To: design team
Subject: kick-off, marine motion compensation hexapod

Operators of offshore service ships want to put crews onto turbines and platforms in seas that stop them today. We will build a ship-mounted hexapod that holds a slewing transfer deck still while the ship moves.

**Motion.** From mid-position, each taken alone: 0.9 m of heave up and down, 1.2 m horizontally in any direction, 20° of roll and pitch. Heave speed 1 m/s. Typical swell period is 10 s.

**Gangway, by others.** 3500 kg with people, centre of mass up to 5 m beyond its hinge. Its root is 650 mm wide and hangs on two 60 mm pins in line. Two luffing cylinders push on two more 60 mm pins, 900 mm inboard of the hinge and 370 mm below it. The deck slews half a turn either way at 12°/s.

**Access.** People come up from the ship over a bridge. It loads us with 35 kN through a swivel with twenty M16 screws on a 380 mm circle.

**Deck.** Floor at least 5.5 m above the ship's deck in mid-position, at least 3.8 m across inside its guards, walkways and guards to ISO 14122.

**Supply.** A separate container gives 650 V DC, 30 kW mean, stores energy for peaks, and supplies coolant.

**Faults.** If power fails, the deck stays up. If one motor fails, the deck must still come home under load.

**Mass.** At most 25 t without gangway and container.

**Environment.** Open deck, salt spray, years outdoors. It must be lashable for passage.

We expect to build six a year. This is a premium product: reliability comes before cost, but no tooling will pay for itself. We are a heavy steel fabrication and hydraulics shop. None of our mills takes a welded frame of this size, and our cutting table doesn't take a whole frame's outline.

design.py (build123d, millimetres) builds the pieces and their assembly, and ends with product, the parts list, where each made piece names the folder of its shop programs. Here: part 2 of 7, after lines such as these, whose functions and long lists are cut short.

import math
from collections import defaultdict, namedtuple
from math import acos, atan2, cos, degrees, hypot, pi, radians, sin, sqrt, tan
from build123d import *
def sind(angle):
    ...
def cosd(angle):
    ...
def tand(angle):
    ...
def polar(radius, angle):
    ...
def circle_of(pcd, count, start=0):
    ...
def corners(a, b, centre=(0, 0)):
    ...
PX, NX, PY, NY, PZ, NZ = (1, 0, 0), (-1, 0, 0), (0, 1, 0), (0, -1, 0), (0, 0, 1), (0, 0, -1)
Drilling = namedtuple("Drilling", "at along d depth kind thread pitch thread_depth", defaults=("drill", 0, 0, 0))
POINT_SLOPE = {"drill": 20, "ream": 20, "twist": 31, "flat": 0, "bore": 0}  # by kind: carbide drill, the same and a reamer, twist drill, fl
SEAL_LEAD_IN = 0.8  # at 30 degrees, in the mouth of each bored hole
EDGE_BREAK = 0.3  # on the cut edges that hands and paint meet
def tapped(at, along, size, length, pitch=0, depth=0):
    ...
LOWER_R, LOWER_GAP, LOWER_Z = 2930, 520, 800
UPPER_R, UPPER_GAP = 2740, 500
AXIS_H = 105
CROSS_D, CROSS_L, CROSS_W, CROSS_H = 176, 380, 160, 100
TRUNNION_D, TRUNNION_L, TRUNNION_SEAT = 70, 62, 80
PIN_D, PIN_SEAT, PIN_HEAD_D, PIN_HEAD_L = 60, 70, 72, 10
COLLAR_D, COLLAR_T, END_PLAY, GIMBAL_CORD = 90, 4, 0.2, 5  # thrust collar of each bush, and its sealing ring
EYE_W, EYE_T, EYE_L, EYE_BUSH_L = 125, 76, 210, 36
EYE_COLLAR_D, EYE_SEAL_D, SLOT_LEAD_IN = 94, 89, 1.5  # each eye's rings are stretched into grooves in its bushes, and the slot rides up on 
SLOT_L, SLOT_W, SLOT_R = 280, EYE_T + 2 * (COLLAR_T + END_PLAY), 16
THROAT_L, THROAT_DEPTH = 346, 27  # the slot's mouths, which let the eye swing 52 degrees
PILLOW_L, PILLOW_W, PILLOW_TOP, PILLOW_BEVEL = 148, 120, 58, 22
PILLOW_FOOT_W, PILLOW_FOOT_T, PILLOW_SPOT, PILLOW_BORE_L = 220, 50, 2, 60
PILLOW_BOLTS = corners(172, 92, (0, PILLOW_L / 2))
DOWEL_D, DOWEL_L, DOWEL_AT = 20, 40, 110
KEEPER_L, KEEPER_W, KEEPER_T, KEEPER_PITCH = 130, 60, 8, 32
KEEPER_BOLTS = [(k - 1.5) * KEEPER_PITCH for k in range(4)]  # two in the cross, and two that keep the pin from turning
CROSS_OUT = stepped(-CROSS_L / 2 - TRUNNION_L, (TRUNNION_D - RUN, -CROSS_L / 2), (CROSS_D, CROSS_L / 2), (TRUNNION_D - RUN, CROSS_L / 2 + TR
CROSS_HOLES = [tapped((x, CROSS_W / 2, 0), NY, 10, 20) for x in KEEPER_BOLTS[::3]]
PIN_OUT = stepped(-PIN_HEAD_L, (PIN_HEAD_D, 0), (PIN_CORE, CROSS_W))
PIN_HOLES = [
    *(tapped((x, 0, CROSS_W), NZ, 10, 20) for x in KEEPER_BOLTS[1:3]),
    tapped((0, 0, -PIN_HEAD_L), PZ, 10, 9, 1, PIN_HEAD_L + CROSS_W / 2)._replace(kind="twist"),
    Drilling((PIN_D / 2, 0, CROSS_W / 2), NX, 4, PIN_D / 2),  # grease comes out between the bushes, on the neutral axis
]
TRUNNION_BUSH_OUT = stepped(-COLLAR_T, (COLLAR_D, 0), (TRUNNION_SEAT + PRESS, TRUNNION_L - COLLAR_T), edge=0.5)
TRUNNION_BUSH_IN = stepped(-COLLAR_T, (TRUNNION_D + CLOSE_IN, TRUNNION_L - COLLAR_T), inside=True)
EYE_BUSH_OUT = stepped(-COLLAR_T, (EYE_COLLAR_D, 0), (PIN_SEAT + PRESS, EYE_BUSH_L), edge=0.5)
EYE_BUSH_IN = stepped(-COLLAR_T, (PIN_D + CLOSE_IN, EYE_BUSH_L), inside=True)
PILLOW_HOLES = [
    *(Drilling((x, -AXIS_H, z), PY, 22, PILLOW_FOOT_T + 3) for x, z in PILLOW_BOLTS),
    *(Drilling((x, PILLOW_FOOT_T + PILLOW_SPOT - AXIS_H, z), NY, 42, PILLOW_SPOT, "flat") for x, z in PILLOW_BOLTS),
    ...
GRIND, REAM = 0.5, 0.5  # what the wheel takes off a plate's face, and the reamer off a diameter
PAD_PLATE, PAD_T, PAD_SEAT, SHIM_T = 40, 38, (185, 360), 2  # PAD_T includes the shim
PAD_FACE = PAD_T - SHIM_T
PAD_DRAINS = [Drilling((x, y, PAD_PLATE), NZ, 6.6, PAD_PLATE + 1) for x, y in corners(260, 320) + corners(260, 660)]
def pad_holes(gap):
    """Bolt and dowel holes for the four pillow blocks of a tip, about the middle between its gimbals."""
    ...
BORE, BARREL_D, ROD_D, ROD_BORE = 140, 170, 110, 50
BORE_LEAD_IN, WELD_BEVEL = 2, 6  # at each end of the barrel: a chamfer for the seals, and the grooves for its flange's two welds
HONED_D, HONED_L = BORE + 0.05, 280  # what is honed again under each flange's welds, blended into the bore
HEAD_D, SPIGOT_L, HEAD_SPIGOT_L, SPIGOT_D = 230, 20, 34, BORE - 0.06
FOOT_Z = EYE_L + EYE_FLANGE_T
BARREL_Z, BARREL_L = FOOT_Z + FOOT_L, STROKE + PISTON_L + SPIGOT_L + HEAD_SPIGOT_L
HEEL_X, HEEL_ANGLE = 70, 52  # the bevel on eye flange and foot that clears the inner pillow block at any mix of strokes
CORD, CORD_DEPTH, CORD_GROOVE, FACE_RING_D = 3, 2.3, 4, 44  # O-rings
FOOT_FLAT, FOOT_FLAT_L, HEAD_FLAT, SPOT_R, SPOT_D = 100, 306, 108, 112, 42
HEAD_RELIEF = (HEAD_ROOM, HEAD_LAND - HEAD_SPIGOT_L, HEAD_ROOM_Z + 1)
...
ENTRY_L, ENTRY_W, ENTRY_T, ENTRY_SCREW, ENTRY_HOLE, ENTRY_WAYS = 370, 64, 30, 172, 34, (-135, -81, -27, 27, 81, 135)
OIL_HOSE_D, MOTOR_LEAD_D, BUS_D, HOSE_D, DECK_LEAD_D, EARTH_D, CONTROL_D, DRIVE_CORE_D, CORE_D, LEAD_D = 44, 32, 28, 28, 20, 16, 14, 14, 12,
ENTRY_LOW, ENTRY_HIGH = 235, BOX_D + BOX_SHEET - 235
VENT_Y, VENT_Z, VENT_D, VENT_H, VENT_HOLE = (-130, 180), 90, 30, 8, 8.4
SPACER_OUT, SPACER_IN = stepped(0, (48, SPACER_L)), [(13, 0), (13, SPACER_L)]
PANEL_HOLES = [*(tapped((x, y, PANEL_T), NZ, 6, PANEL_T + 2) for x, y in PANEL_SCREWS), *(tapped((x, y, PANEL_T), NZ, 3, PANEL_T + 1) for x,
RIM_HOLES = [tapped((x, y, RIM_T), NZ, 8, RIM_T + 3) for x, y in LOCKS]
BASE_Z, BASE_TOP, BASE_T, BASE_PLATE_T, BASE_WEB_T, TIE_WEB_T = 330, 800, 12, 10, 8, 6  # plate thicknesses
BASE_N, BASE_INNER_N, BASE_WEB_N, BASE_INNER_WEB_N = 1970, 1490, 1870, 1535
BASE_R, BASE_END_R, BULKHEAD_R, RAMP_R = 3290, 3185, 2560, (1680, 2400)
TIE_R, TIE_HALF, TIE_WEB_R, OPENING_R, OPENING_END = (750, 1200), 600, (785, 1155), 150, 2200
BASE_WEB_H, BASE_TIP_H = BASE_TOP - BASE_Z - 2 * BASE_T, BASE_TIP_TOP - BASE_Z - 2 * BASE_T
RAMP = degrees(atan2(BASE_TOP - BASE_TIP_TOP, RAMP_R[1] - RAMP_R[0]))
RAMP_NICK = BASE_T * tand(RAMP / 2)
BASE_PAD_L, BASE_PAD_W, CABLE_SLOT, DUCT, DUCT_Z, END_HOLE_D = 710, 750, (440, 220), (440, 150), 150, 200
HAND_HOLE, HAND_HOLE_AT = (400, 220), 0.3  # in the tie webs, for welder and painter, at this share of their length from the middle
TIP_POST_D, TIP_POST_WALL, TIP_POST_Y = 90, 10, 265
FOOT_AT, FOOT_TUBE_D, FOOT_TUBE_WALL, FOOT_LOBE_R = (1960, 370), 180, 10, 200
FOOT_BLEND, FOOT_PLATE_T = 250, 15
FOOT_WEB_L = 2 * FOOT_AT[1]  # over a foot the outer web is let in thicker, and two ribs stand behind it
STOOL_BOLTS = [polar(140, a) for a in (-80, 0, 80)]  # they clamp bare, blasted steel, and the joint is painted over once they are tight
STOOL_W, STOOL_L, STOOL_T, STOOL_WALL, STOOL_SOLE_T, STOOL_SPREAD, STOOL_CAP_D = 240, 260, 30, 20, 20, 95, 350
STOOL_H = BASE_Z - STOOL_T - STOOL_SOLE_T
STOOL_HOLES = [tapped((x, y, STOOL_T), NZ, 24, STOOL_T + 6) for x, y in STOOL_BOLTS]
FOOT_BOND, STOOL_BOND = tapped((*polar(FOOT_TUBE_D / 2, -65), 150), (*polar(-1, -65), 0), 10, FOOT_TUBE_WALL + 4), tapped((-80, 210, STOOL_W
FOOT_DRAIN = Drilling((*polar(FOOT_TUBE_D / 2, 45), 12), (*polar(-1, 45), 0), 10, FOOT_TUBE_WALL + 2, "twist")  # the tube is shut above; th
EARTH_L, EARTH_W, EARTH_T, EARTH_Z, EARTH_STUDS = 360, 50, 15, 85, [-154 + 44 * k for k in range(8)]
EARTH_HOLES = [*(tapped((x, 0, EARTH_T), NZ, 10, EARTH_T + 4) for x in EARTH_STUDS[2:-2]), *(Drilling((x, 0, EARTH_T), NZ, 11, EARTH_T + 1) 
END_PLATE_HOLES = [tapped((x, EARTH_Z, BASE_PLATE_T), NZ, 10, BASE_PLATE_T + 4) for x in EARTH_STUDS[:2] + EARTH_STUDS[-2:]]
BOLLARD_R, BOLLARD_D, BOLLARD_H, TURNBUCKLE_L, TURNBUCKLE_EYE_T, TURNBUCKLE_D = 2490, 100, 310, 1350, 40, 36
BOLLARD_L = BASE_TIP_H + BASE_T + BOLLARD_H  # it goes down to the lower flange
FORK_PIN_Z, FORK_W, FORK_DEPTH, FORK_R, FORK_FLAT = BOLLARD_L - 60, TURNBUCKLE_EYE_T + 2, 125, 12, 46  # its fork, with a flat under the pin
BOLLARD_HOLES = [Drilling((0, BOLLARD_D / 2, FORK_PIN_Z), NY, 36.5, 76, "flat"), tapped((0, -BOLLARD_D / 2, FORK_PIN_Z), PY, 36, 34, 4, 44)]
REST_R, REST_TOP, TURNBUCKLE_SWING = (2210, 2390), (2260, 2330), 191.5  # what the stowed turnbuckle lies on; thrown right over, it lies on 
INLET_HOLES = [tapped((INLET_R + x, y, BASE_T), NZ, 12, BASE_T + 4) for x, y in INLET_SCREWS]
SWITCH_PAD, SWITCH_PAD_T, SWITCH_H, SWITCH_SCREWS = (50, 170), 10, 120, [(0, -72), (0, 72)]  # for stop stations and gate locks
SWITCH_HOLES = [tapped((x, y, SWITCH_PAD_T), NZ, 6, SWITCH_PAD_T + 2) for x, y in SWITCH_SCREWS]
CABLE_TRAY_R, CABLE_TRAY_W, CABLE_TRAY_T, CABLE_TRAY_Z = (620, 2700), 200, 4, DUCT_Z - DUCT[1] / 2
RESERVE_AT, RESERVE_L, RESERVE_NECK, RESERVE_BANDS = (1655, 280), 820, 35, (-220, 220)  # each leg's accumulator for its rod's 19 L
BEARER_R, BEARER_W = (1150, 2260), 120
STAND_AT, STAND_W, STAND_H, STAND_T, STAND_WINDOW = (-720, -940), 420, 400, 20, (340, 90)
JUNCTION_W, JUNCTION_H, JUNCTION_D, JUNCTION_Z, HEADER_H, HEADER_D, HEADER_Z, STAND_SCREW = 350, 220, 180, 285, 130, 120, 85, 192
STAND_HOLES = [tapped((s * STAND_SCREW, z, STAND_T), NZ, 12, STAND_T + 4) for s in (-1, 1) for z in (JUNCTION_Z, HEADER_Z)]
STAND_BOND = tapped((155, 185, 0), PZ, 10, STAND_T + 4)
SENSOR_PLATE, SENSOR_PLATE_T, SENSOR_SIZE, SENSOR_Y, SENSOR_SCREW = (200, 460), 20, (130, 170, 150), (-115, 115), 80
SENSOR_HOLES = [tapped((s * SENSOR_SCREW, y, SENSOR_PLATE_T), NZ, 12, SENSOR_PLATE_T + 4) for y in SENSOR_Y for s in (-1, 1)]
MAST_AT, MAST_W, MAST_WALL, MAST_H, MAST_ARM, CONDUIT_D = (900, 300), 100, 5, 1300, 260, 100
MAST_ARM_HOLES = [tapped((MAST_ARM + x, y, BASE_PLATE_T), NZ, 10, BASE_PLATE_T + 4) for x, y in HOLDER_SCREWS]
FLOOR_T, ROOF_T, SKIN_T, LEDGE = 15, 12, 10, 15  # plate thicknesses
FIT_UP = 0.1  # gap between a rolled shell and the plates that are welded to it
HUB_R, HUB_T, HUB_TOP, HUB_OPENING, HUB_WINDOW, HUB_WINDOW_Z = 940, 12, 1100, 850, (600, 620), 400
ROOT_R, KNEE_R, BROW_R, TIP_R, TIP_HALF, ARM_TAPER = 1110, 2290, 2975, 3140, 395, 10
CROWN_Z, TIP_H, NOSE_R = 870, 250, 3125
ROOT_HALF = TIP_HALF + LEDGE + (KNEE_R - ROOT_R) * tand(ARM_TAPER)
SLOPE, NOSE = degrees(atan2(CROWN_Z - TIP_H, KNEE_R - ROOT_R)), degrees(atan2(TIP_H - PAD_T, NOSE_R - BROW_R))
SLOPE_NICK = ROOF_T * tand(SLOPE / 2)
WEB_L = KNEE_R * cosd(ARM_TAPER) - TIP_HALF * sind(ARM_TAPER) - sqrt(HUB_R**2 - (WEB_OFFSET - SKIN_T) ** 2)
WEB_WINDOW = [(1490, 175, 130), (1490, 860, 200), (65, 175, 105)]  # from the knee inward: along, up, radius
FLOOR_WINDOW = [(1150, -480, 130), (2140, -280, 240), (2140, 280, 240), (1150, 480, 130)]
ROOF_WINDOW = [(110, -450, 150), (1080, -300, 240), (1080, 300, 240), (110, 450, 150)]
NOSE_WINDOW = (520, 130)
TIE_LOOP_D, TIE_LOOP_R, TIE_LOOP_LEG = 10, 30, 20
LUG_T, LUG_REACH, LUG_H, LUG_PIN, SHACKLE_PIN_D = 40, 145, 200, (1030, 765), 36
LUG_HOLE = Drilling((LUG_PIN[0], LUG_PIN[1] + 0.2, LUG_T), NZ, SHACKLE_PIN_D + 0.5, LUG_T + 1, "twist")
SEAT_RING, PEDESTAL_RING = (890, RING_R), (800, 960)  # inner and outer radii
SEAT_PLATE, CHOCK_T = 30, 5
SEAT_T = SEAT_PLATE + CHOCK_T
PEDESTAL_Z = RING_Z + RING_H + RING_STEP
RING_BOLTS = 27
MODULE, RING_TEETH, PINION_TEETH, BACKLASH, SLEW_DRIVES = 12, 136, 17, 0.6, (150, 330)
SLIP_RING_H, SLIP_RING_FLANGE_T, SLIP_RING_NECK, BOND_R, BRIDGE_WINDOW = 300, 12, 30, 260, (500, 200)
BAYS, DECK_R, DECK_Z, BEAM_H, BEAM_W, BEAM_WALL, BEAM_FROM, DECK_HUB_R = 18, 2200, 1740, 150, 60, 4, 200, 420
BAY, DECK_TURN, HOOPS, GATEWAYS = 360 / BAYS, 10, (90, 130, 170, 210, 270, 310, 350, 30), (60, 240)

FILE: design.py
DECK_N, DECK_SIDE, DECK_FLOOR = DECK_R * cosd(BAY / 2), 2 * DECK_R * sind(BAY / 2), DECK_Z + BEAM_H
POST_W, POST_WALL, POST_R, BRACE_W, BRACE_RISE, BRACE_ANGLE = 100, 6, 890, 60, 350, 30
POST_CAP_W, POST_CAP_T = POST_W + 12, 8  # shuts each post above
POST_H = DECK_Z - POST_CAP_T - PEDESTAL_Z - SEAT_T
POST_DRAIN = Drilling((0, POST_W / 2, 12), NY, 10, POST_WALL + 2, "twist")  # and vent for welding
DECK_BOND = tapped((*polar(BOND_R + 100, BAY / 2), 0), PZ, 10, SKIN_T + 4)
GRATING_T, MESH, MESH_W, MESH_PITCH = 5, 60, 34, 80
GRATING_FROM, GRATING_R, WALK_Z = 15, 2195, DECK_FLOOR + GRATING_T
RAIL_D, RAIL_WALL, RAIL_BEND_R, RAIL_H, RAIL_LEVELS, RAIL_GAP = 45, 3, 100, 1400, (600, 1000), 50
RAIL_CORNER, RAIL_FLAT, RAIL_FOOT, RAIL_FOOT_T = DECK_R + 30, 60, (160, 180), 15
SADDLE, RAIL_SADDLE_D, CHORD_SADDLE_D = 6, 46, 91  # tube ends are coped to the tube that they are welded to
RAIL_SPAN = 2 * RAIL_CORNER * sind(BAY / 2) - RAIL_GAP
RAIL_END = (-RAIL_SPAN * sind(BAY / 2), RAIL_SPAN * cosd(BAY / 2))
RAIL_POST_L = RAIL_H - 2 * RAIL_BEND_R  # a hoop is butt-welded to its two posts
# Between neighbouring hoops ISO 14122-3 wants 75 to 120 mm, so those in the middle of a row are shorter, and the feet that two hoops share are wider
SHORT_HOOPS, SHARED_FEET, WIDE_FOOT_W, SHORT_SPAN = (130, 170, 310, 350), (10, 110, 150, 190, 290, 330), 240, RAIL_SPAN - 30
SHORT_END = (-SHORT_SPAN * sind(BAY / 2), SHORT_SPAN * cosd(BAY / 2))
HOOP_PATH, SHORT_PATH = ([(x, -y, RAIL_POST_L), (x, -y, RAIL_H), (0, -RAIL_FLAT, RAIL_H), (0, RAIL_FLAT, RAIL_H), (x, y, RAIL_H), (x, y, RAIL_POST_L)] for x, y in (RAIL_END, SHORT_END))
KICK_R, KICK_H, KICK_T, KICK_ARC = 2160, 150, 4, 39
THRESHOLD_X, THRESHOLD_R, WALK_GAP = 2090, 2265, 20  # each gateway's plate, and its gap to the landing
GATE_X, GATE_Y = (Vector(RAIL_CORNER + RAIL_END[0], -RAIL_END[1]).rotate(Axis.Z, 1.5 * BAY).dot(Vector(way)) for way in (PX, PY))  # a gateway's posts
GATE_AXIS, GATE_END, GATE_BAR, GATE_LEVELS, GATE_CLEAR = 55 - GATE_Y, GATE_Y - 80, 30, (175, 645, 1115), 10  # self-closing, to ISO 14122-3
LOCK_Y, LOCK_Z, LOCK_D = GATE_Y - (RAIL_D + SWITCH_PAD[0]) / 2, 790, 30
GATE_STOP_H, GATE_STOP_T, GATE_STOPS, LOCK_GAP = 120, 8, (260, 960), 0.5  # two steel stops on the drop side bear a shut gate, and spare its lock
LOCK_X = SWITCH_PAD_T / 2 + LOCK_D - LEAD_D  # where its lead leaves it, clear of the lower stop
# The gangway is a cantilever of 35 kN with its centre up to 5 m beyond the hinge. It hangs under the first gateway between two cheeks,
#   which run across the whole pedestal ring, bear on its front and are held down by its rear
CHEEK_T, CHEEK_Y, CHEEK_EDGE, CHEEK_TAIL = 25, 352, 80, 200  # they stand midway between the ring's bolts
CHEEK_BUTT = -500  # each is butt-welded from two pieces that fit the cutting table
CHEEK_FOOT = [sqrt(r**2 - (CHEEK_Y + s * CHEEK_T / 2) ** 2) for r, s in zip(PEDESTAL_RING, (-1, 1))]
CHEEK_GAP, CHEEK_SOLE, CHEEK_STEP = 2 * CHEEK_Y - CHEEK_T, PEDESTAL_Z + SEAT_T, DECK_Z - RAIL_FOOT_T
GANGWAY_HINGE, LUFFING_EYE, GANGWAY_PIN_D, BOSS_D, BOSS_T = (2350, 1640), (1450, 1270), 60, 130, 12  # (x, z); a luffing cylinder pushes 280 kN on each eye
CHEEK_WINDOWS = [[(1280, 1440, 50), (1560, 1440, 50), (1930, 1610, 20), (1280, 1590, 50)], [(-50, 1590, 20), (520, 1480, 60), (520, 1640, 60), (-50, 1640, 20)]]
STIFFENER_W, STIFFENER_H, STIFFENER_T = 70, 300, 25  # on both faces of each cheek, where it leaves the ring's front
STIFFENER_X = [sqrt(PEDESTAL_RING[1] ** 2 - y**2) for y in (CHEEK_Y, CHEEK_Y + STIFFENER_W / 2)]
CHEEK_FLANGE_X, CHEEK_FLANGE_W, CHEEK_FLANGE_TAPER = (560, 1480), 130, 200  # on the most loaded length of its upper edge, where a beam crosses at a slant
CHEEK_HOLES = [Drilling((x, z, CHEEK_T), NZ, GANGWAY_PIN_D, CHEEK_T + 1, "twist") for x, z in (GANGWAY_HINGE, LUFFING_EYE)]
BOSS_HOLE = Drilling((0, 0, BOSS_T), NZ, GANGWAY_PIN_D, BOSS_T + 1, "twist")
CHEEK_TIE_T, ROOT_TIE, NOSE_TIE = 8, (1080, 1280), (DECK_N - BEAM_W + 2 * BEAM_WALL, 1470)  # plates across the cheeks: x, and z of the lower edge
TIE_WINDOW, TIE_TOP_W, TIE_LEAD = (420, 220), 520, (-POST_W, DECK_Z - 40)  # they reach up to the beams, between the flanges and between two rail feet; the gate lock's lead passes both
VESSEL_D, VESSEL_L, VESSEL_DROP, VESSEL_TURN, VESSEL_BANDS = 320, 700, 190, 235, (-170, 170)
VESSELS = [(180, 1400), (260, 1420), (320, 1830), (340, 1370)]  # under which beam, and how far out
DECK_LOOPS = [(140, 1600), (200, 2000), (240, 2050), (280, 1840), (300, 2030)]
VESSEL_NECK, VESSEL_PIPE_D, VESSEL_PIPE_SAG = 60, 38, 120
CONSOLE_AT, CONSOLE_W, CONSOLE_D, CONSOLE_H, CONSOLE_SCREWS, PLINTH_T = (1500, 300), 620, 380, 1100, corners(300, 670), 20
PLINTH_HOLES = [tapped((x, y, PLINTH_T), NZ, 12, PLINTH_T + 4) for x, y in CONSOLE_SCREWS]

# ---------------------------------------------------------------- access truss and landing; x outward, z from the top frame's underside
# People come up from the ship over a bridge that rests on the landing's swivel, and go on over the deck to the gangway, which slews with it.
TRUSS_TURN, TRUSS_Y, TRUSS_W, CHORD_D, CHORD_WALL = 240, 165, 450, 90, 5
TRUSS_X, LOW_CHORD_Z, LOW_CHORD_ANGLE, HIGH_CHORD_Z, HIGH_CHORD_ANGLE = 1560, 250, 35, 1040, 18
LANDING_Z, LANDING_T, HANGER_X, HANGER_H, HANGER_T = 1600, 15, 2950, 190, 20
LOW_CHORD_L, HIGH_CHORD_L = (LANDING_Z - LOW_CHORD_Z) / sind(LOW_CHORD_ANGLE), (HANGER_X - TRUSS_X) / cosd(HIGH_CHORD_ANGLE)
KNUCKLE_D, KNUCKLE_T, KNUCKLE_SCREWS, GUSSET_T, GUSSET_H = 180, 30, circle_of(140, 4, 45), 20, 120
KNUCKLE_HOLES = [tapped((x, y, KNUCKLE_T), NZ, 12, KNUCKLE_T + 4) for x, y in KNUCKLE_SCREWS]
KNUCKLE_BORES = [Drilling((x, y, KNUCKLE_T), NZ, 14, KNUCKLE_T + 1) for x, y in [(0, 0), *KNUCKLE_SCREWS]]
LOW_RUNGS, HIGH_RUNGS, DIAGONALS, DIAGONAL_ANGLE = (300, 1100, 1900), (300, 1000), (700, 1500), 57
RUNG_L, STRUTS = TRUSS_W - CHORD_D, [(1020, 148), (260, 90), (1160, 90)]  # along the low chord, and angle
STUB_D, STUB_L, STUB_FORK, STUB_SLOT = 80, 260, 160, GUSSET_T + 0.2  # a forked bar behind a flange, welded astride its gusset
STUB_OUT = [(STUB_D - 8, 0), (STUB_D, 4), (STUB_D, STUB_L - 90), (STUB_D / 2, STUB_L)]
RIB_DEPTH, RIB_BLEND, ROOT_RIB_T = 160, 150, 15  # each side of the truss ends on a rib from floor to crown, which leads its two chords' forces into both
SWIVEL_X, SWIVEL_HOLE, SWIVEL_BOLTS = 3620, 300, circle_of(380, 20)  # the bridge's swivel bolts on here, and is left off with the bridge
SWIVEL_D, SWIVEL_T = 480, 40 - GRIND  # its seat, ground flat
SWIVEL_HOLES = [tapped((x, y, SWIVEL_T), NZ, 16, SWIVEL_T + 4) for x, y in SWIVEL_BOLTS]
SWIVEL_OUTLINE = [(2660, -500, 30), (3330, -620, 30), (4060, 0, 300), (3330, 620, 30), (2660, 500, 30)]
TRAY_L, TRAY_W, TRAY_H, TRAY_BEND = 860, 660, 130, 10
TRAY_R, TRAY_TURN, TRAY_ASIDE = 2500, 20, -115  # the trays' inner edges lie round the slew axis; the side trays are drawn in toward the middle one
TRAY_Z, APRON_R, APRON_LAP = WALK_Z - TRAY_H, THRESHOLD_R + WALK_GAP, 30  # the apron closes the floor up to the deck
LANDING_BEARERS = [(2620, 2600), (3000, 2060)]  # how far out, and how long
TAIL_RIB_X, NOSE_RIB_X = 2580, (3300, 3760)  # ribs over and under the chords, which carry the swivel's seat
LANDING_CORNER, LANDING_SPANS, LANDING_FLAT = (TRAY_L / 2 + 30, -TRAY_W / 2 - 30), (900, 660), 80  # rail along a side tray's front and outer end
ARM_ROOM = 120  # to ISO 13854, between all that slews and all that stands on the landing
LANDING_GATE_X, LANDING_GATE_TURN = THRESHOLD_R + ARM_ROOM + GATE_BAR / 2 + GATE_STOP_T, DECK_TURN + GATEWAYS[1] - TRUSS_TURN
TOE_INSET, TOE_GAP, REAR_RAIL_H = 16, 2, RAIL_POST_L + 60
# While the bridge is off, a guard is bolted across the landing's front, outside the reach of the open gate
GUARD_W, GUARD_T, GUARD_BAND, GUARD_BAR_D, GUARD_Z = 1080, 6, 80, 30, TRAY_H + 2 * GRATING_T
GUARD_H = RAIL_H - GUARD_BAR_D / 2 - GUARD_Z
GUARD_PAD, GUARD_PAD_T, GUARD_EDGE, GUARD_LEVELS = (100, 60), 10, 25, (150, 950)
GUARD_BOLTS = [(s * (GUARD_W / 2 - GUARD_EDGE), z) for s in (-1, 1) for z in GUARD_LEVELS]
GUARD_PAD_HOLE = tapped((-GUARD_EDGE, 0, GUARD_PAD_T), NZ, 10, GUARD_PAD_T + 4)
APRON_EAR = (3190, 530)  # closes the floor up to the guard's ends

# ================================================================ sketches and features that several pieces share
UP = (Align.CENTER, Align.CENTER, Align.MIN)
DOWN = (Align.CENTER, Align.CENTER, Align.MAX)


def at(origin, z=PZ, x=None):
    return Plane(origin, x or (PY if abs(Vector(z).X) > 0.99 else PX), z).location


def turn(angle):
    return Rot(0, 0, angle)


def point(frame, spot):
    return list((frame * Pos(*spot)).position)


def rounded(points):
    """An outline through (x, y) or (x, y, corner radius)."""
    if sum(a[0] * b[1] - a[1] * b[0] for a, b in zip(points, [*points[1:], points[0]])) < 0:
        points = points[::-1]
    with BuildSketch() as outline:
        Polygon(*(p[:2] for p in points), align=None)
        for x, y, radius in (p for p in points if len(p) == 3):
            fillet(outline.vertices().sort_by_distance((x, y, 0))[0], radius)
    return outline.sketch


def both_sides(half):
    """The points of one half, and their mirror image across x."""
    return half + [(p[0], -p[1], *p[2:]) for p in reversed(half)]


def half_section(outside, inside=None, outer_grooves=(), inner_grooves=()):
    """What a turned piece is revolved from; outlines are (diameter, z), grooves (diameter, from, to)."""
    inside = inside or [(0, outside[0][1]), (0, outside[-1][1])]
    with BuildSketch(Plane.XZ) as section:
        add(rounded([(d / 2, z) for d, z in outside + inside[::-1]]))
        for grooves, side in ((outer_grooves, Align.MIN), (inner_grooves, Align.MAX)):
            for d, start, end in grooves:
                with Locations((d / 2, start)):
                    Rectangle(d / 2, end - start, align=(side, Align.MIN), mode=Mode.SUBTRACT)
    return section.sketch


def drill(holes):
    """Cuts the holes into the piece being built: threads at their major diameter, blind holes with the drill's point."""
    for hole in holes:
        wide, wide_depth, core = (hole.d, hole.depth - REAM, hole.d - REAM) if hole.kind == "ream" else (hole.thread, hole.thread_depth, hole.d)
        point = core / 2 * tand(POINT_SLOPE[hole.kind])
        mouth = [(wide / 2, 0), (wide / 2, wide_depth), (core / 2, wide_depth)] if wide else [(core / 2, 0)]
        if hole.kind == "bore":
            mouth = [(core / 2 + SEAL_LEAD_IN, 0), (core / 2, SEAL_LEAD_IN / tand(30))]
        outline = [(0, 0), *mouth, (core / 2, hole.depth), (0, hole.depth + point)]
        cutter = Solid.revolve(Face(Wire.make_polygon([(r, 0, z) for r, z in outline])), 360, Axis.Z)
        add(Plane(hole.at, z_dir=hole.along) * cutter, mode=Mode.SUBTRACT, clean=False)


def break_edges(piece):
    """Breaks the cut edges on the lowest and the highest face of the piece being built."""
    levels = piece.edges().group_by(Axis.Z)
    chamfer(levels[0] + levels[-1], EDGE_BREAK)


def break_formed_edges(piece, sheet):
    """Breaks the edges where the narrow, cut faces of the folded or rolled piece being built meet its skin."""
    is_cut = lambda face: 2 * face.area < sheet * face.outer_wire().length
    cut = set(piece.faces().filter_by(is_cut).edges())
    chamfer([edge for face in piece.faces() if not is_cut(face) for edge in face.edges() if edge in cut], EDGE_BREAK)


def hexagon(across_flats, z=0):
    with BuildSketch(Plane.XY.offset(z)) as section:
        RegularPolygon(across_flats / 2, 6, major_radius=False)
    return section.sketch


def tube_section(d, wall):
    with BuildSketch() as section:
        Circle(d / 2)
        Circle(d / 2 - wall, mode=Mode.SUBTRACT)
    return section.sketch


def box_section(w, h, wall):
    with BuildSketch() as section:
        RectangleRounded(w, h, 2 * wall)
        RectangleRounded(w - 2 * wall, h - 2 * wall, wall, mode=Mode.SUBTRACT)
    return section.sketch


def channel_section(width, height, sheet, bend):
    """A folded U that stands on y = 0."""
    with BuildSketch() as section:
        add(rounded([(-width / 2, height), (-width / 2, 0, bend + sheet), (width / 2, 0, bend + sheet), (width / 2, height)]))
        add(rounded([(sheet - width / 2, height), (sheet - width / 2, sheet, bend), (width / 2 - sheet, sheet, bend), (width / 2 - sheet, height)]), mode=Mode.SUBTRACT)
    return section.sketch


def gear_outline(teeth, tip, root, backlash):
    """Involute teeth of 20 degrees, the first on +x."""
    pitch_r = MODULE * teeth / 2
    base = pitch_r * cosd(20)
    involute = lambda r: degrees(tan(acos(base / r)) - acos(base / r))
    half = lambda r: degrees((pi * MODULE / 2 - backlash) / (2 * pitch_r)) + involute(pitch_r) - involute(r)
    flank = [max(base, root), pitch_r, tip]
    edges = []
    for k in range(teeth):
        a, b = 360 * k / teeth, 360 * (k + 1) / teeth
        for s in (-1, 1):
            edges.append(Edge.make_three_point_arc(*(polar(r, a + s * half(r)) for r in flank)))
            if root < base:
                edges.append(Edge.make_line(polar(root, a + s * half(base)), polar(base, a + s * half(base))))
        edges.append(Edge.make_line(polar(tip, a - half(tip)), polar(tip, a + half(tip))))
        edges.append(Edge.make_line(polar(root, a + half(flank[0])), polar(root, b - half(flank[0]))))
    return Face(Wire.combine(edges)[0])


def sawn(section, length, start=0, end=0):
    """A length of stock along z, its ends mitred about y."""
    with BuildPart() as bar:
        extrude(Plane.XY.offset(-200) * section, amount=length + 400)
        split(bisect_by=Plane((0, 0, 0), z_dir=(-sind(start), 0, cosd(start))), keep=Keep.TOP)
        split(bisect_by=Plane((0, 0, length), z_dir=(-sind(end), 0, cosd(end))), keep=Keep.BOTTOM)
    return bar.part


def bent(path, radius, d, wall):
    """A tube that starts upward and is bent at each corner of the path."""
    with BuildPart() as tube:
        with BuildLine() as line:
            FilletPolyline(*path, radius=radius)
        sweep(Plane(path[0]) * tube_section(d, wall), path=line.wire())
    return tube.part


def across(r, n):
    """On the base: how far a point at r and n lies from its tip's middle line; with the two swapped, from its side's."""
    return (n - r / 2) / cosd(30)


# ================================================================ gimbals
def pillow_profile(stock=0):
    foot, bevel = PILLOW_FOOT_T + PILLOW_SPOT - AXIS_H, PILLOW_TOP - PILLOW_BEVEL
    half = [(PILLOW_FOOT_W / 2, -AXIS_H - stock), (PILLOW_FOOT_W / 2, foot), (PILLOW_W / 2, foot, 3), (PILLOW_W / 2, bevel), (PILLOW_W / 2 - PILLOW_BEVEL, PILLOW_TOP)]
    return rounded(half + [(-x, *rest) for x, *rest in reversed(half)])


def make_pillow_block():
    with BuildPart() as block:
        extrude(pillow_profile(), amount=PILLOW_L)
        break_edges(block)
        Cylinder(TRUNNION_SEAT / 2, PILLOW_BORE_L, align=UP, mode=Mode.SUBTRACT)
        chamfer(block.edges().filter_by(GeomType.CIRCLE).group_by(Axis.Z)[0].sort_by(SortBy.RADIUS)[-1], 1)
        drill(PILLOW_HOLES)
    return block.part


def make_pillow_shim():
    """y runs along the trunnion."""
    with BuildPart() as shim:
        with BuildSketch():
            RectangleRounded(PILLOW_FOOT_W, PILLOW_L, 3, align=(Align.CENTER, Align.MIN))
            with Locations(*PILLOW_BOLTS, (0, DOWEL_AT)):
                Circle(11, mode=Mode.SUBTRACT)
        extrude(amount=SHIM_T)
    return shim.part


def make_cross():
    with BuildPart() as cross:
        revolve(Rot(0, 90, 0) * half_section(CROSS_OUT), Axis.X)
        Box(2 * CROSS_L, CROSS_W, CROSS_H, mode=Mode.INTERSECT)
        with BuildSketch():
            RectangleRounded(SLOT_L, SLOT_W, SLOT_R)
        extrude(amount=CROSS_H, both=True, mode=Mode.SUBTRACT)
        with BuildSketch(Plane.XY.offset(-CROSS_H / 2), Plane.XY.offset(CROSS_H / 2 - THROAT_DEPTH)):
            RectangleRounded(THROAT_L, SLOT_W, SLOT_R)
        extrude(amount=THROAT_DEPTH, mode=Mode.SUBTRACT)
        for s in (-1, 1):
            with BuildSketch(Plane((0, 0, s * CROSS_H / 2), PX, (0, 0, -s))):
                RectangleRounded(THROAT_L + 2 * SLOT_LEAD_IN, SLOT_W + 2 * SLOT_LEAD_IN, SLOT_R + SLOT_LEAD_IN)
            extrude(amount=2 * SLOT_LEAD_IN, taper=30, mode=Mode.SUBTRACT)
        Cylinder(PIN_D / 2, CROSS_W, rotation=(90, 0, 0), mode=Mode.SUBTRACT)
        mouths = cross.edges().filter_by(GeomType.CIRCLE).filter_by(lambda e: abs(abs(e.arc_center.Y) - CROSS_W / 2) < 0.1)
        chamfer(mouths, 1)
        drill(CROSS_HOLES)
    return cross.part


def make_gimbal_pin():
    with BuildPart() as pin:
        revolve(half_section(PIN_OUT), Axis.Z)
        drill(PIN_HOLES)
    return pin.part


def make_keeper_plate():
    with BuildPart() as plate:
        with BuildSketch():
            RectangleRounded(KEEPER_L, KEEPER_W, 12)
            with Locations(*((x, 0) for x in KEEPER_BOLTS)):
                Circle(5.5, mode=Mode.SUBTRACT)
        extrude(amount=KEEPER_T)
    return plate.part


def make_trunnion_bush():
    with BuildPart() as bush:
        revolve(half_section(TRUNNION_BUSH_OUT, TRUNNION_BUSH_IN), Axis.Z)
    return bush.part


def make_eye_bush():
    with BuildPart() as bush:
        revolve(half_section(EYE_BUSH_OUT, EYE_BUSH_IN), Axis.Z)
        extrude(Pos(0, 0, -COLLAR_T) * tube_section(EYE_SEAL_D, CORD_GROOVE), amount=CORD_DEPTH, mode=Mode.SUBTRACT)
    return bush.part


def make_eye():
    """In one piece with its flange or collar; the pin lies along y."""
    with BuildPart() as eye:
        with BuildSketch(Plane.XZ):
            Circle(EYE_W / 2)
            Rectangle(EYE_W, EYE_L, align=(Align.CENTER, Align.MIN))
            Circle(PIN_SEAT / 2, mode=Mode.SUBTRACT)
        extrude(amount=EYE_T / 2, both=True)
        chamfer(eye.edges().filter_by(GeomType.CIRCLE).filter_by(lambda e: e.radius < EYE_W / 2 - 1), 1)
    return eye.part


# ================================================================ cylinder
HEEL = Plane((-HEEL_X, 0, EYE_L), z_dir=(sind(HEEL_ANGLE), 0, cosd(HEEL_ANGLE)))


def make_eye_flange():
    with BuildPart() as flange:
        revolve(half_section(EYE_FLANGE_OUT), Axis.Z)
        split(bisect_by=HEEL, keep=Keep.TOP)
        add(make_eye())
        drill(EYE_FLANGE_HOLES)
    return flange.part


def make_cylinder_foot():
    with BuildPart() as foot:
        revolve(half_section(FOOT_OUT, FOOT_IN, FOOT_GROOVES), Axis.Z)
        with Locations((FOOT_FLAT, 0, 0)):
            Box(HEAD_D, HEAD_D, FOOT_FLAT_L, align=(Align.MIN, Align.CENTER, Align.MIN), mode=Mode.SUBTRACT)
        split(bisect_by=HEEL.offset(-FOOT_Z * cosd(HEEL_ANGLE)), keep=Keep.TOP)
        drill([PROBE_HOLE, *FOOT_HOLES])
    return foot.part


def make_barrel():
    with BuildPart() as barrel:
        extrude(tube_section(BARREL_D, (BARREL_D - BORE) / 2), amount=BARREL_L)  # from tube that is sold honed to H8; only its ends are honed again after welding
        chamfer(barrel.edges().filter_by(GeomType.CIRCLE).sort_by(SortBy.RADIUS)[:2], BORE_LEAD_IN)
        with Locations((0, 0, 0), (0, 0, BARREL_L - HONED_L)):
            Cylinder(HONED_D / 2, HONED_L, align=UP, mode=Mode.SUBTRACT)
    return barrel.part


def make_barrel_flange():
    with BuildPart() as flange:
        revolve(half_section(FLANGE_OUT, FLANGE_IN), Axis.Z)
        drill(FLANGE_HOLES)
    return flange.part


def make_cylinder_head():
    with BuildPart() as head:
        revolve(half_section(HEAD_OUT, HEAD_IN, HEAD_GROOVES, [HEAD_RELIEF]), Axis.Z)
        split(bisect_by=Plane.YZ.offset(HEAD_FLAT), keep=Keep.BOTTOM)
        drill(HEAD_HOLES)
    return head.part

def make_guide_bush():
    with BuildPart() as bush:
        revolve(half_section(GUIDE_OUT, GUIDE_IN), Axis.Z)
        with BuildSketch(Plane.XZ, mode=Mode.PRIVATE) as groove, Locations((ROD_D / 2, 0)):
            Rectangle(2 * SPIRAL_DEPTH, SPIRAL_W)
        one_turn = sweep(groove.sketch, path=Edge.make_helix(SPIRAL_LEAD, SPIRAL_LEAD, ROD_D / 2), is_frenet=True, mode=Mode.PRIVATE)
        for z in range(-SPIRAL_LEAD // 2, GUIDE_L + SPIRAL_W, SPIRAL_LEAD):
            add(Pos(0, 0, z) * one_turn, mode=Mode.SUBTRACT)
    return bush.part


def make_rod_gland():
    with BuildPart() as gland:
        revolve(half_section(GLAND_OUT, GLAND_IN, inner_grooves=GLAND_GROOVES), Axis.Z)
        drill(GLAND_HOLES)
    return gland.part


def make_piston():
    with BuildPart() as piston:
        revolve(half_section(PISTON_OUT, PISTON_IN, PISTON_GROOVES, [SOCKET_GROOVE]), Axis.Z)
    return piston.part


def make_piston_rod():
    with BuildPart() as rod:
        revolve(half_section(ROD_OUT), Axis.Z)
        Hole(ROD_BORE / 2)
        drill(WRENCH_HOLES)
        with Locations(*(Plane(hole.at, z_dir=hole.along) for hole in WRENCH_HOLES)):
            Cone(WRENCH_SINK / 2, 0, WRENCH_SINK / 2, align=UP, mode=Mode.SUBTRACT)
        drill(ROD_HOLES)
    return rod.part


def round_hexagon(across_flats, z):
    """What is milled off a round end to leave a hexagon."""
    with BuildSketch(Plane.XY.offset(z)) as waste:
        Circle(across_flats)
        RegularPolygon(across_flats / 2, 6, major_radius=False, mode=Mode.SUBTRACT)
    return waste.sketch


def make_rod_tail():
    with BuildPart() as tail:
        revolve(half_section(TAIL_OUT, TAIL_IN, TAIL_GROOVES, [CIRCLIP_GROOVE]), Axis.Z)
        extrude(round_hexagon(TAIL_HEXAGON, TAIL_END), amount=HEXAGON_L, mode=Mode.SUBTRACT)
    return tail.part


def make_rod_stud():
    with BuildPart() as stud:
        revolve(half_section(STUD_OUT, outer_grooves=STUD_GROOVES), Axis.Z)
        extrude(tube_section(STUD_RING_D, CORD_GROOVE), amount=CORD_DEPTH, mode=Mode.SUBTRACT)
        extrude(round_hexagon(STUD_HEXAGON, STUD_END), amount=-HEXAGON_L, mode=Mode.SUBTRACT)
    return stud.part


def make_rod_collar():
    with BuildPart() as collar:
        revolve(half_section(ROD_COLLAR_OUT, ROD_COLLAR_IN, inner_grooves=ROD_COLLAR_GROOVES), Axis.Z)
        add(make_eye())
        drill([SET_SCREW_HOLE])
    return collar.part


# ================================================================ oil ways
def make_adapter_plate():
    with BuildPart() as plate:
        with Locations((FOOT_FLAT, 0, ADAPTER_Z)):
            Box(ADAPTER_T, ADAPTER_W, ADAPTER_H, align=(Align.MIN, Align.CENTER, Align.MIN))
        chamfer(plate.edges(), EDGE_BREAK)
        drill(ADAPTER_HOLES)
    return plate.part


def make_manifold():
    with BuildPart() as block:
        with Locations((MANIFOLD_X, 0, MANIFOLD_Z)):
            Box(MANIFOLD_T, MANIFOLD_W, MANIFOLD_H, align=(Align.MIN, Align.CENTER, Align.MIN))
        chamfer(block.edges(), EDGE_BREAK)
        drill(MANIFOLD_HOLES)
    return block.part


def make_port_block(holes):
    with BuildPart() as block:
        Box(BLOCK_L, BLOCK_W, BLOCK_H, align=(Align.MIN, Align.CENTER, Align.CENTER))
        drill(holes)
    return block.part


def make_riser_block():
    with BuildPart() as block:
        with Locations((0, 0, -RISER_LOW)):
            Box(BLOCK_L, BLOCK_W, RISER_LOW + RISER_HIGH, align=(Align.MIN, Align.CENTER, Align.MIN))
        drill(RISER_HOLES)
    return block.part


def make_side_tube():
    return bent(TUBE_PATH, TUBE_BEND_R, TUBE_D, TUBE_WALL)


def make_drain_pipe():
    return sawn(tube_section(PIPE_D, PIPE_WALL), DRAIN_L)


def make_coolant_pipe(port):
    return sawn(tube_section(PIPE_D, PIPE_WALL), NECK_PORTS[port] - ELBOW_SEAT - UNION_SEAT)


CLAMP_LUG_HOLES = [tapped((CLAMP_SEAT, y, CLAMP_LUG_T / 2), NX, 10, 22) for y in CLAMP_BOLTS]


def clamp_lug_profile():
    with BuildSketch() as profile:
        add(rounded([(0, CLAMP_Y[0]), (CLAMP_SEAT, CLAMP_Y[0]), (CLAMP_SEAT, CLAMP_Y[1]), (CLAMP_SEAT - 45, CLAMP_Y[1], 20), (0, BARREL_D / 4)]))
        Circle(BARREL_D / 2 + 0.2, mode=Mode.SUBTRACT)
    return profile.sketch


def make_clamp_lug():
    with BuildPart() as lug:
        extrude(clamp_lug_profile(), amount=CLAMP_LUG_T)
        break_edges(lug)
        drill(CLAMP_LUG_HOLES)
    return lug.part


CLAMP_HOLES = [Drilling((0, y, 0), PX, 11, CLAMP_T + 1) for y in CLAMP_BOLTS]


def clamp_profile():
    with BuildSketch() as profile:
        with Locations((0, CLAMP_Y[0])):
            Rectangle(CLAMP_T, CLAMP_Y[1] - CLAMP_Y[0], align=Align.MIN)
        Circle(PIPE_D / 2, mode=Mode.SUBTRACT)
        with Locations((0, TUBE_TOP[1])):
            Circle(TUBE_D / 2, mode=Mode.SUBTRACT)
    return profile.sketch


def make_clamp_half():
    with BuildPart() as half:
        extrude(clamp_profile(), amount=CLAMP_H / 2, both=True)
        drill(CLAMP_HOLES)
    return half.part


def make_clamp_cover():
    with BuildPart() as cover:
        with BuildSketch():
            with Locations((sum(CLAMP_Y) / 2, 0)):
                RectangleRounded(CLAMP_Y[1] - CLAMP_Y[0], CLAMP_H, 4)
            with Locations(*((y, 0) for y in CLAMP_BOLTS)):
                Circle(5.5, mode=Mode.SUBTRACT)
        extrude(amount=CLAMP_COVER_T)
    return cover.part


# ================================================================ leg box
def box_screw_spots():
    return [(y, z - BOX_Z) for y, z in BOX_SCREWS]


def make_box_spacer():
    with BuildPart() as spacer:
        revolve(half_section(SPACER_OUT, SPACER_IN), Axis.Z)
    return spacer.part


def make_box_shell():
    with BuildPart() as shell:
        extrude(Plane.XZ * channel_section(BOX_W, BOX_D, BOX_SHEET, BOX_BEND), amount=BOX_H / 2, both=True)
        break_formed_edges(shell, BOX_SHEET)
        with Locations(*box_screw_spots()):
            Hole(7)
        drill([Drilling((BOX_W / 2, y, VENT_Z), NX, VENT_HOLE, BOX_SHEET + 1) for y in VENT_Y])
    return shell.part


def make_box_end():
    with BuildPart() as end:
        with BuildSketch():
            with Locations((0, BOX_SHEET)):
                RectangleRounded(BOX_W - 2 * BOX_SHEET, BOX_D - BOX_SHEET, BOX_BEND + 0.5, align=(Align.CENTER, Align.MIN))
            with Locations((0, ENTRY_LOW)):
                SlotCenterToCenter(2 * ENTRY_WAYS[-1], ENTRY_HOLE + 4, mode=Mode.SUBTRACT)
                with GridLocations(2 * ENTRY_SCREW, 0, 2, 1):
                    Circle(3.3, mode=Mode.SUBTRACT)
        extrude(amount=BOX_SHEET)
    return end.part


def make_box_rim():
    with BuildPart() as rim:
        with BuildSketch():
            RectangleRounded(BOX_W, BOX_H, 2)
            RectangleRounded(BOX_W - 2 * RIM_W, BOX_H - 2 * RIM_W, 10, mode=Mode.SUBTRACT)
        extrude(amount=RIM_T)
        break_edges(rim)
        drill(RIM_HOLES)
    return rim.part


def make_box_lid():
    with BuildPart() as lid:
        extrude(Rot(-90, 0, 0) * channel_section(LID_W, LID_H, BOX_SHEET, BOX_BEND), amount=LID_L / 2 - LID_NOTCH, both=True)
        extrude(Rot(-90, 90, 0) * channel_section(LID_L, LID_H, BOX_SHEET, BOX_BEND), amount=LID_W / 2 - LID_NOTCH, both=True)
        break_formed_edges(lid, BOX_SHEET)
        with Locations(*LOCKS):
            Hole(LOCK_SHOULDER / 2 + 0.5)
        for s in (-1, 1):  # the brush breaks the lips of each crease too
            with BuildSketch():
                Rectangle(CREASE_REACH * hypot(LID_W, LID_L), CREASE_W + 2 * EDGE_BREAK, rotation=s * degrees(atan2(LID_L, LID_W)))
            extrude(amount=-CREASE_DEPTH, taper=45, mode=Mode.SUBTRACT)
    return lid.part


def make_mounting_panel():
    with BuildPart() as panel:
        with BuildSketch():
            RectangleRounded(PANEL_W, PANEL_H, 10)
            with Locations(*box_screw_spots()):
                Circle(7, mode=Mode.SUBTRACT)
            with Locations(*DRIVE_AT):
                RectangleRounded(DRIVE_W - 2 * PANEL_LAP, DRIVE_H - 2 * PANEL_LAP, 20, mode=Mode.SUBTRACT)
        extrude(amount=PANEL_T)
        break_edges(panel)
        drill(PANEL_HOLES)
    return panel.part


def make_leg_board():
    with BuildPart() as board:
        Box(BOARD_W, BOARD_H, BOARD_T, align=UP)
        with Locations(*BOARD_SCREWS):
            Hole(1.6)
    return board.part


# ================================================================ base; its flanges are welded from pieces that fit the cutting table
def make_base_side_flange(bolted):
    """x is n; the lower flange has the stool's bolt holes."""
    on_tie = lambda r: (r / 2 + TIE_HALF * cosd(30), r * cosd(30) - TIE_HALF / 2)
    half = [(BASE_N, across(BASE_N, RAMP_R[0])), (BASE_INNER_N, across(BASE_INNER_N, RAMP_R[0])), (BASE_INNER_N, across(BASE_INNER_N, TIE_R[1]), OPENING_R), on_tie(TIE_R[1]), on_tie(TIE_R[0])]
    with BuildPart() as flange:
        with BuildSketch():
            add(rounded([*half, (2 * TIE_R[0], 0, OPENING_R), *both_sides(half)[len(half):]]))
            with Locations(FOOT_AT):
                Circle(FOOT_LOBE_R)
                if bolted:
                    with Locations(*STOOL_BOLTS):
                        Circle(13, mode=Mode.SUBTRACT)
            fillet(vertices().filter_by_position(Axis.X, BASE_N - 1, BASE_N + 1).sort_by_distance((*FOOT_AT, 0))[:2], FOOT_BLEND)
        extrude(amount=BASE_T)
        break_edges(flange)
    return flange.part


def make_base_tie_flange():
    with BuildPart() as flange:
        Box(TIE_R[1] - TIE_R[0], 2 * TIE_HALF, BASE_T, align=(Align.MIN, Align.CENTER, Align.MIN))
        with Locations((MAST_AT[0] - TIE_R[0], MAST_AT[1])):
            Hole(MAST_W / 4)  # drain, and the cable's way into the mast
        break_edges(flange)
    return flange.part


def make_base_fork_flange(sloped):
    """Where two sides run together; x from the inner end of the ramp."""
    run = RAMP_R[1] - RAMP_R[0]
    length = run / cosd(RAMP) - RAMP_NICK if sloped else run + RAMP_NICK
    half = [(length, across(RAMP_R[1] + RAMP_NICK, BASE_N)), (0, across(RAMP_R[0], BASE_N)), (0, across(RAMP_R[0], BASE_INNER_N)), (OPENING_END - RAMP_R[0], across(OPENING_END, BASE_INNER_N), OPENING_R)]
    with BuildPart() as flange:
        extrude(rounded(both_sides(half)), amount=BASE_T)
        break_edges(flange)
    return flange.part


def make_base_tip_flange(upper):
    start = RAMP_R[1] + RAMP_NICK
    with BuildPart() as flange:
        with BuildSketch():
            add(rounded(both_sides([(BASE_R, across(BASE_R, BASE_N), 60), (start, across(start, BASE_N))])))
            with Locations((LOWER_R, 0)):
                SlotOverall(*CABLE_SLOT, mode=Mode.SUBTRACT)
            if upper:
                with Locations((BOLLARD_R, 0)):
                    Circle(BOLLARD_D / 2 + 2 * FIT_UP, mode=Mode.SUBTRACT)
                with Locations(*((LOWER_R + hole.at[0], hole.at[1]) for hole in pad_holes(LOWER_GAP))):
                    Circle(13, mode=Mode.SUBTRACT)  # room for drill, tap and reamer
        extrude(amount=BASE_T)
        break_edges(flange)
        drill([] if upper else INLET_HOLES)
    return flange.part


def make_base_web(n, end_r, start=0):
    """Half a side's web, from the side's middle to a tip."""
    end = across(n, end_r)
    with BuildPart() as web:
        extrude(rounded([(start, 0), (end, 0), (end, BASE_TIP_H), (across(n, RAMP_R[1]), BASE_TIP_H), (across(n, RAMP_R[0]), BASE_WEB_H), (start, BASE_WEB_H)]), amount=BASE_WEB_T)
    return web.part


def make_base_bulkhead(r, n, height, thickness=BASE_WEB_T):
    length = 2 * across(r + thickness, n - BASE_WEB_T)
    with BuildPart() as plate:
        with BuildSketch():
            Rectangle(length, height, align=(Align.CENTER, Align.MIN))
            with Locations((0, DUCT_Z)):
                SlotOverall(*DUCT, mode=Mode.SUBTRACT)  # cable duct
            if r in TIE_WEB_R:
                with Locations((0, height / 2)), GridLocations(2 * HAND_HOLE_AT * length, 0, 2, 1):
                    SlotOverall(*HAND_HOLE, mode=Mode.SUBTRACT)
        extrude(amount=thickness)
        break_edges(plate)
    return plate.part


def make_foot_web():
    with BuildPart() as web:
        Box(FOOT_WEB_L, BASE_WEB_H, FOOT_PLATE_T, align=Align.MIN)
    return web.part


def make_foot_rib():
    with BuildPart() as rib:  # between the webs, behind each side plate of a foot
        Box(BASE_WEB_N - FOOT_PLATE_T - BASE_INNER_WEB_N, BASE_WEB_H, BASE_PLATE_T, align=Align.MIN)
    return rib.part


def make_foot_side():
    with BuildPart() as side:
        with BuildSketch():
            Rectangle(FOOT_AT[0] - BASE_WEB_N, BASE_WEB_H, align=Align.MIN)
            with Locations((30, 20)):
                Circle(6, mode=Mode.SUBTRACT)  # vent and drain
        extrude(amount=FOOT_PLATE_T)
        break_edges(side)
    return side.part


def make_cable_tray():
    length = CABLE_TRAY_R[1] - CABLE_TRAY_R[0]
    with BuildPart() as tray:
        with BuildSketch():
            RectangleRounded(length, CABLE_TRAY_W, 20)
            with GridLocations(length / 6, CABLE_TRAY_W - 24, 6, 2):
                SlotOverall(30, 8, mode=Mode.SUBTRACT)  # for the straps
            with Locations((BOLLARD_R - sum(CABLE_TRAY_R) / 2, 0)):
                Circle(BOLLARD_D / 2 + 2, mode=Mode.SUBTRACT)
        extrude(amount=CABLE_TRAY_T)
        break_edges(tray)
    return tray.part


def make_accumulator_bearer():
    with BuildPart() as bearer:
        with BuildSketch():
            with Locations((sum(BEARER_R) / 2, 0)):
                RectangleRounded(BEARER_R[1] - BEARER_R[0], BEARER_W, 20)
            with Locations(*((RESERVE_AT[0] + x, 0) for x in RESERVE_BANDS)):
                Circle(7, mode=Mode.SUBTRACT)
        extrude(amount=BASE_PLATE_T)
        break_edges(bearer)
    return bearer.part


def make_base_end_plate():
    with BuildPart() as plate:
        with BuildSketch():
            Rectangle(2 * across(BASE_END_R, BASE_WEB_N + BASE_WEB_T), BASE_TIP_H, align=(Align.CENTER, Align.MIN))
            with Locations((0, DUCT_Z + 20)):
                Circle(END_HOLE_D / 2, mode=Mode.SUBTRACT)
        extrude(amount=BASE_PLATE_T)
        break_edges(plate)
        drill(END_PLATE_HOLES)
    return plate.part


def base_pad_profile():
    with BuildSketch() as profile:
        RectangleRounded(BASE_PAD_L, BASE_PAD_W, 30)
        SlotOverall(*CABLE_SLOT, mode=Mode.SUBTRACT)
    return profile.sketch


def gimbal_pad(profile, gap):
    with BuildPart() as pad:
        extrude(profile, amount=PAD_PLATE)
        with Locations((0, 0, PAD_FACE)), GridLocations(sum(PAD_SEAT), 0, 2, 1):
            Box(PAD_SEAT[1] - PAD_SEAT[0], 2 * gap, PAD_PLATE, align=UP, mode=Mode.SUBTRACT)
        drill(PAD_DRAINS)
        break_edges(pad)
        chamfer(pad.edges().filter_by_position(Axis.Z, PAD_FACE - FIT_UP, PAD_FACE + FIT_UP).filter_by(Axis.Y, reverse=True), EDGE_BREAK)  # the seats' ends
        drill(pad_holes(gap))
    return pad.part


def make_base_pad():
    return gimbal_pad(base_pad_profile(), LOWER_GAP)


def make_tip_post():
    return sawn(tube_section(TIP_POST_D, TIP_POST_WALL), BASE_TIP_H)


def make_foot_tube():
    with BuildPart() as tube:
        extrude(tube_section(FOOT_TUBE_D, FOOT_TUBE_WALL), amount=BASE_WEB_H)
        drill([FOOT_BOND, FOOT_DRAIN])
    return tube.part


def make_stool_sole():
    with BuildPart() as sole:
        with BuildSketch():
            RectangleRounded(STOOL_W + 40, STOOL_L, 20)
        extrude(amount=STOOL_SOLE_T)
        break_edges(sole)
    return sole.part


def make_stool_cheek():
    with BuildPart() as cheek:
        Box(STOOL_W, STOOL_H, STOOL_WALL, align=(Align.CENTER, Align.MIN, Align.MIN))
        break_edges(cheek)
        drill([STOOL_BOND])
    return cheek.part


def make_stool_web():
    with BuildPart() as web:  # two of them close the cheeks to a box
        with BuildSketch():
            Rectangle(2 * STOOL_SPREAD - STOOL_WALL, STOOL_H, align=(Align.CENTER, Align.MIN))
            Circle(15, mode=Mode.SUBTRACT)  # vent and drain
        extrude(amount=STOOL_WALL)
        break_edges(web)
    return web.part


def make_stool_cap():
    with BuildPart() as cap:
        Cylinder(STOOL_CAP_D / 2, STOOL_T, align=UP)
        drill(STOOL_HOLES)
        break_edges(cap)
    return cap.part


def make_earth_bar():
    with BuildPart() as bar:
        Box(EARTH_L, EARTH_W, EARTH_T, align=UP)
        drill(EARTH_HOLES)
    return bar.part


def make_lashing_post():
    with BuildPart() as post:
        Cylinder(BOLLARD_D / 2, BOLLARD_L, align=UP)
        with BuildSketch(Plane.YZ), Locations((0, BOLLARD_L)):
            RectangleRounded(FORK_W, 2 * FORK_DEPTH, FORK_R)
            with Locations((FORK_FLAT, 0)):
                Rectangle(BOLLARD_D, 2 * FORK_DEPTH, align=(Align.MIN, Align.CENTER))
        extrude(amount=BOLLARD_D, both=True, mode=Mode.SUBTRACT)
        drill(BOLLARD_HOLES)
    return post.part


def make_turnbuckle_rest():
    """x is r; it stands on the ramp."""
    ramp = lambda r: BASE_WEB_H + BASE_T / cosd(RAMP) - (r - RAMP_R[0]) * tand(RAMP)
    with BuildPart() as rest:
        extrude(rounded([*((r, ramp(r)) for r in REST_R), *((r, FORK_PIN_Z - TURNBUCKLE_D / 2, 10) for r in REST_TOP[::-1])]), amount=BASE_T)
        break_edges(rest)
    return rest.part


def make_switch_pad():
    with BuildPart() as pad:
        Box(*SWITCH_PAD, SWITCH_PAD_T, align=UP)
        break_edges(pad)
        drill(SWITCH_HOLES)
    return pad.part


def make_equipment_stand():
    with BuildPart() as stand:
        with BuildSketch():
            add(rounded([(-STAND_W / 2, 0), (STAND_W / 2, 0), (STAND_W / 2, STAND_H, 20), (-STAND_W / 2, STAND_H, 20)]))
            with Locations((0, JUNCTION_Z), (0, HEADER_Z)):
                RectangleRounded(*STAND_WINDOW, 10, mode=Mode.SUBTRACT)  # for cables and hoses
        extrude(amount=STAND_T)
        break_edges(stand)
        drill([*STAND_HOLES, STAND_BOND])
    return stand.part


def make_sensor_plate():
    with BuildPart() as plate:
        with BuildSketch():
            RectangleRounded(*SENSOR_PLATE, 15)
        extrude(amount=SENSOR_PLATE_T)
        break_edges(plate)
        drill(SENSOR_HOLES)
    return plate.part


def make_mast():
    return sawn(box_section(MAST_W, MAST_W, MAST_WALL), MAST_H)


def make_mast_arm():
    with BuildPart() as arm:
        with BuildSketch():
            with Locations((MAST_ARM / 2, 0)):
                SlotCenterToCenter(MAST_ARM, 2 * CONDUIT_D)
            Circle(MAST_W / 2 - 15, mode=Mode.SUBTRACT)
            with Locations((MAST_ARM, 0)):
                Circle(CONDUIT_D / 2 + 3, mode=Mode.SUBTRACT)
        extrude(amount=BASE_PLATE_T)
        break_edges(arm)
        drill(MAST_ARM_HOLES)
    return arm.part


# ================================================================ top frame; welded from pieces that fit the cutting table
ROOT_ANGLE = degrees(atan2(ROOT_HALF, ROOT_R))


def make_arm_floor():
    with BuildPart() as floor:
        with BuildSketch():
            add(rounded([(0, 0), *both_sides([(ROOT_R, ROOT_HALF), (KNEE_R, TIP_HALF + LEDGE)])]))
            Circle(HUB_OPENING, mode=Mode.SUBTRACT)
            add(rounded(FLOOR_WINDOW), mode=Mode.SUBTRACT)
        extrude(amount=FLOOR_T)
        break_edges(floor)
    return floor.part


def hub_sector(half_angle, bore_r):
    """The part of the hub's six-sided flange between two of its corners."""
    with BuildSketch() as sector:
        add(rounded([(0, 0), *both_sides([polar(hypot(ROOT_R, ROOT_HALF), half_angle)])]))
        Circle(bore_r, mode=Mode.SUBTRACT)
    return sector.sketch


def make_hub_floor():
    with BuildPart() as floor:
        extrude(hub_sector(60 - ROOT_ANGLE, HUB_OPENING), amount=FLOOR_T)
        break_edges(floor)
    return floor.part


def make_crown_plate(half_angle):
    with BuildPart() as plate:
        extrude(hub_sector(half_angle, HUB_R + FIT_UP), amount=SKIN_T)
        break_edges(plate)
    return plate.part


def make_hub_shell():
    """A third of the hub, rolled from a plate with an oval window."""

    def window(radius):
        rim = [(degrees(HUB_WINDOW[0] / 2 * cosd(a) / (HUB_R - HUB_T / 2)), HUB_WINDOW_Z + HUB_WINDOW[1] / 2 * sind(a)) for a in range(0, 360, 10)]
        return Wire([Edge.make_spline([(*polar(radius, turn), z) for turn, z in rim], periodic=True)])

    with BuildPart() as shell:
        with BuildSketch(Plane.XZ.rotated((0, 0, -60))):
            with Locations((HUB_R, 0)):
                Rectangle(HUB_T, HUB_TOP - FLOOR_T, align=(Align.MAX, Align.MIN))
        revolve(axis=Axis.Z, revolution_arc=120)
        cut = Face.make_surface_from_curves(window(HUB_R - 2 * HUB_T), window(HUB_R + HUB_T))
        add(max((s for side in shell.part.split(cut, Keep.ALL) for s in side.solids()), key=lambda s: s.volume), mode=Mode.REPLACE)
    return shell.part


def make_arm_web():
    """x from the knee toward the hub."""
    root = (KNEE_R - ROOT_R) / cosd(ARM_TAPER)
    with BuildPart() as web:
        with BuildSketch():
            add(rounded([(0, FLOOR_T), (WEB_L, FLOOR_T), (WEB_L, CROWN_Z), (root, CROWN_Z), (0, TIP_H)]))
            add(rounded(WEB_WINDOW), mode=Mode.SUBTRACT)
        extrude(amount=SKIN_T)
        break_edges(web)
    return web.part


def make_tip_web():
    with BuildPart() as web:
        extrude(rounded([(KNEE_R, PAD_T), (NOSE_R, PAD_T), (BROW_R, TIP_H), (KNEE_R, TIP_H)]), amount=SKIN_T)
    return web.part

def make_arm_roof():
    length = (KNEE_R - ROOT_R) / cosd(SLOPE) - SLOPE_NICK
    with BuildPart() as roof:
        with BuildSketch():
            add(rounded(both_sides([(0, ROOT_HALF), (length, TIP_HALF + LEDGE)])))
            add(rounded(ROOF_WINDOW), mode=Mode.SUBTRACT)
        extrude(amount=ROOF_T)
        break_edges(roof)
    return roof.part


def make_tip_roof():
    with BuildPart() as roof:
        Box(BROW_R - KNEE_R - SLOPE_NICK, 2 * (TIP_HALF + LEDGE), ROOF_T, align=(Align.MAX, Align.CENTER, Align.MIN))
        break_edges(roof)
    return roof.part


def make_nose_plate():
    length = (NOSE_R - BROW_R) / cosd(NOSE)
    with BuildPart() as nose:
        with BuildSketch():
            with Locations((length / 2, 0)):
                Rectangle(length, 2 * (TIP_HALF + LEDGE))
                SlotOverall(*NOSE_WINDOW, rotation=90, mode=Mode.SUBTRACT)
        extrude(amount=SKIN_T)
        break_edges(nose)
    return nose.part


def make_tip_rib():
    with BuildPart() as rib:  # over the pillow blocks and under the knee
        with BuildSketch():
            Rectangle(2 * (TIP_HALF - SKIN_T), TIP_H - PAD_T)
            Circle(40, mode=Mode.SUBTRACT)
        extrude(amount=SKIN_T)
        break_edges(rib)
    return rib.part


def top_pad_profile():
    return rounded(both_sides([(KNEE_R - UPPER_R, TIP_HALF + LEDGE), (TIP_R - UPPER_R, TIP_HALF + LEDGE, 2)]))


def make_top_pad():
    return gimbal_pad(top_pad_profile(), UPPER_GAP)


def make_chain_lug():
    with BuildPart() as lug:
        extrude(rounded([(HUB_R, CROWN_Z), (HUB_R, CROWN_Z - LUG_H), (HUB_R + LUG_REACH, CROWN_Z - 0.8 * LUG_H, 60), (HUB_R + LUG_REACH, CROWN_Z)]), amount=LUG_T)
        break_edges(lug)
        drill([LUG_HOLE])
    return lug.part


def make_tie_loop():
    r, leg = TIE_LOOP_R, TIE_LOOP_LEG
    with BuildPart() as loop:
        with BuildLine(Plane.XZ) as line:
            Line((-r, 0), (-r, leg))
            ThreePointArc((-r, leg), (0, leg + r), (r, leg))
            Line((r, leg), (r, 0))
        with BuildSketch(), Locations((-r, 0)):
            Circle(TIE_LOOP_D / 2)
        sweep(path=line.wire())
    return loop.part


# ================================================================ slew joint
def ring_holes(bolts):
    return [Drilling((x, y, SEAT_PLATE), NZ, 25, SEAT_PLATE + 1) for x, y in bolts[: RING_BOLTS // 3]]
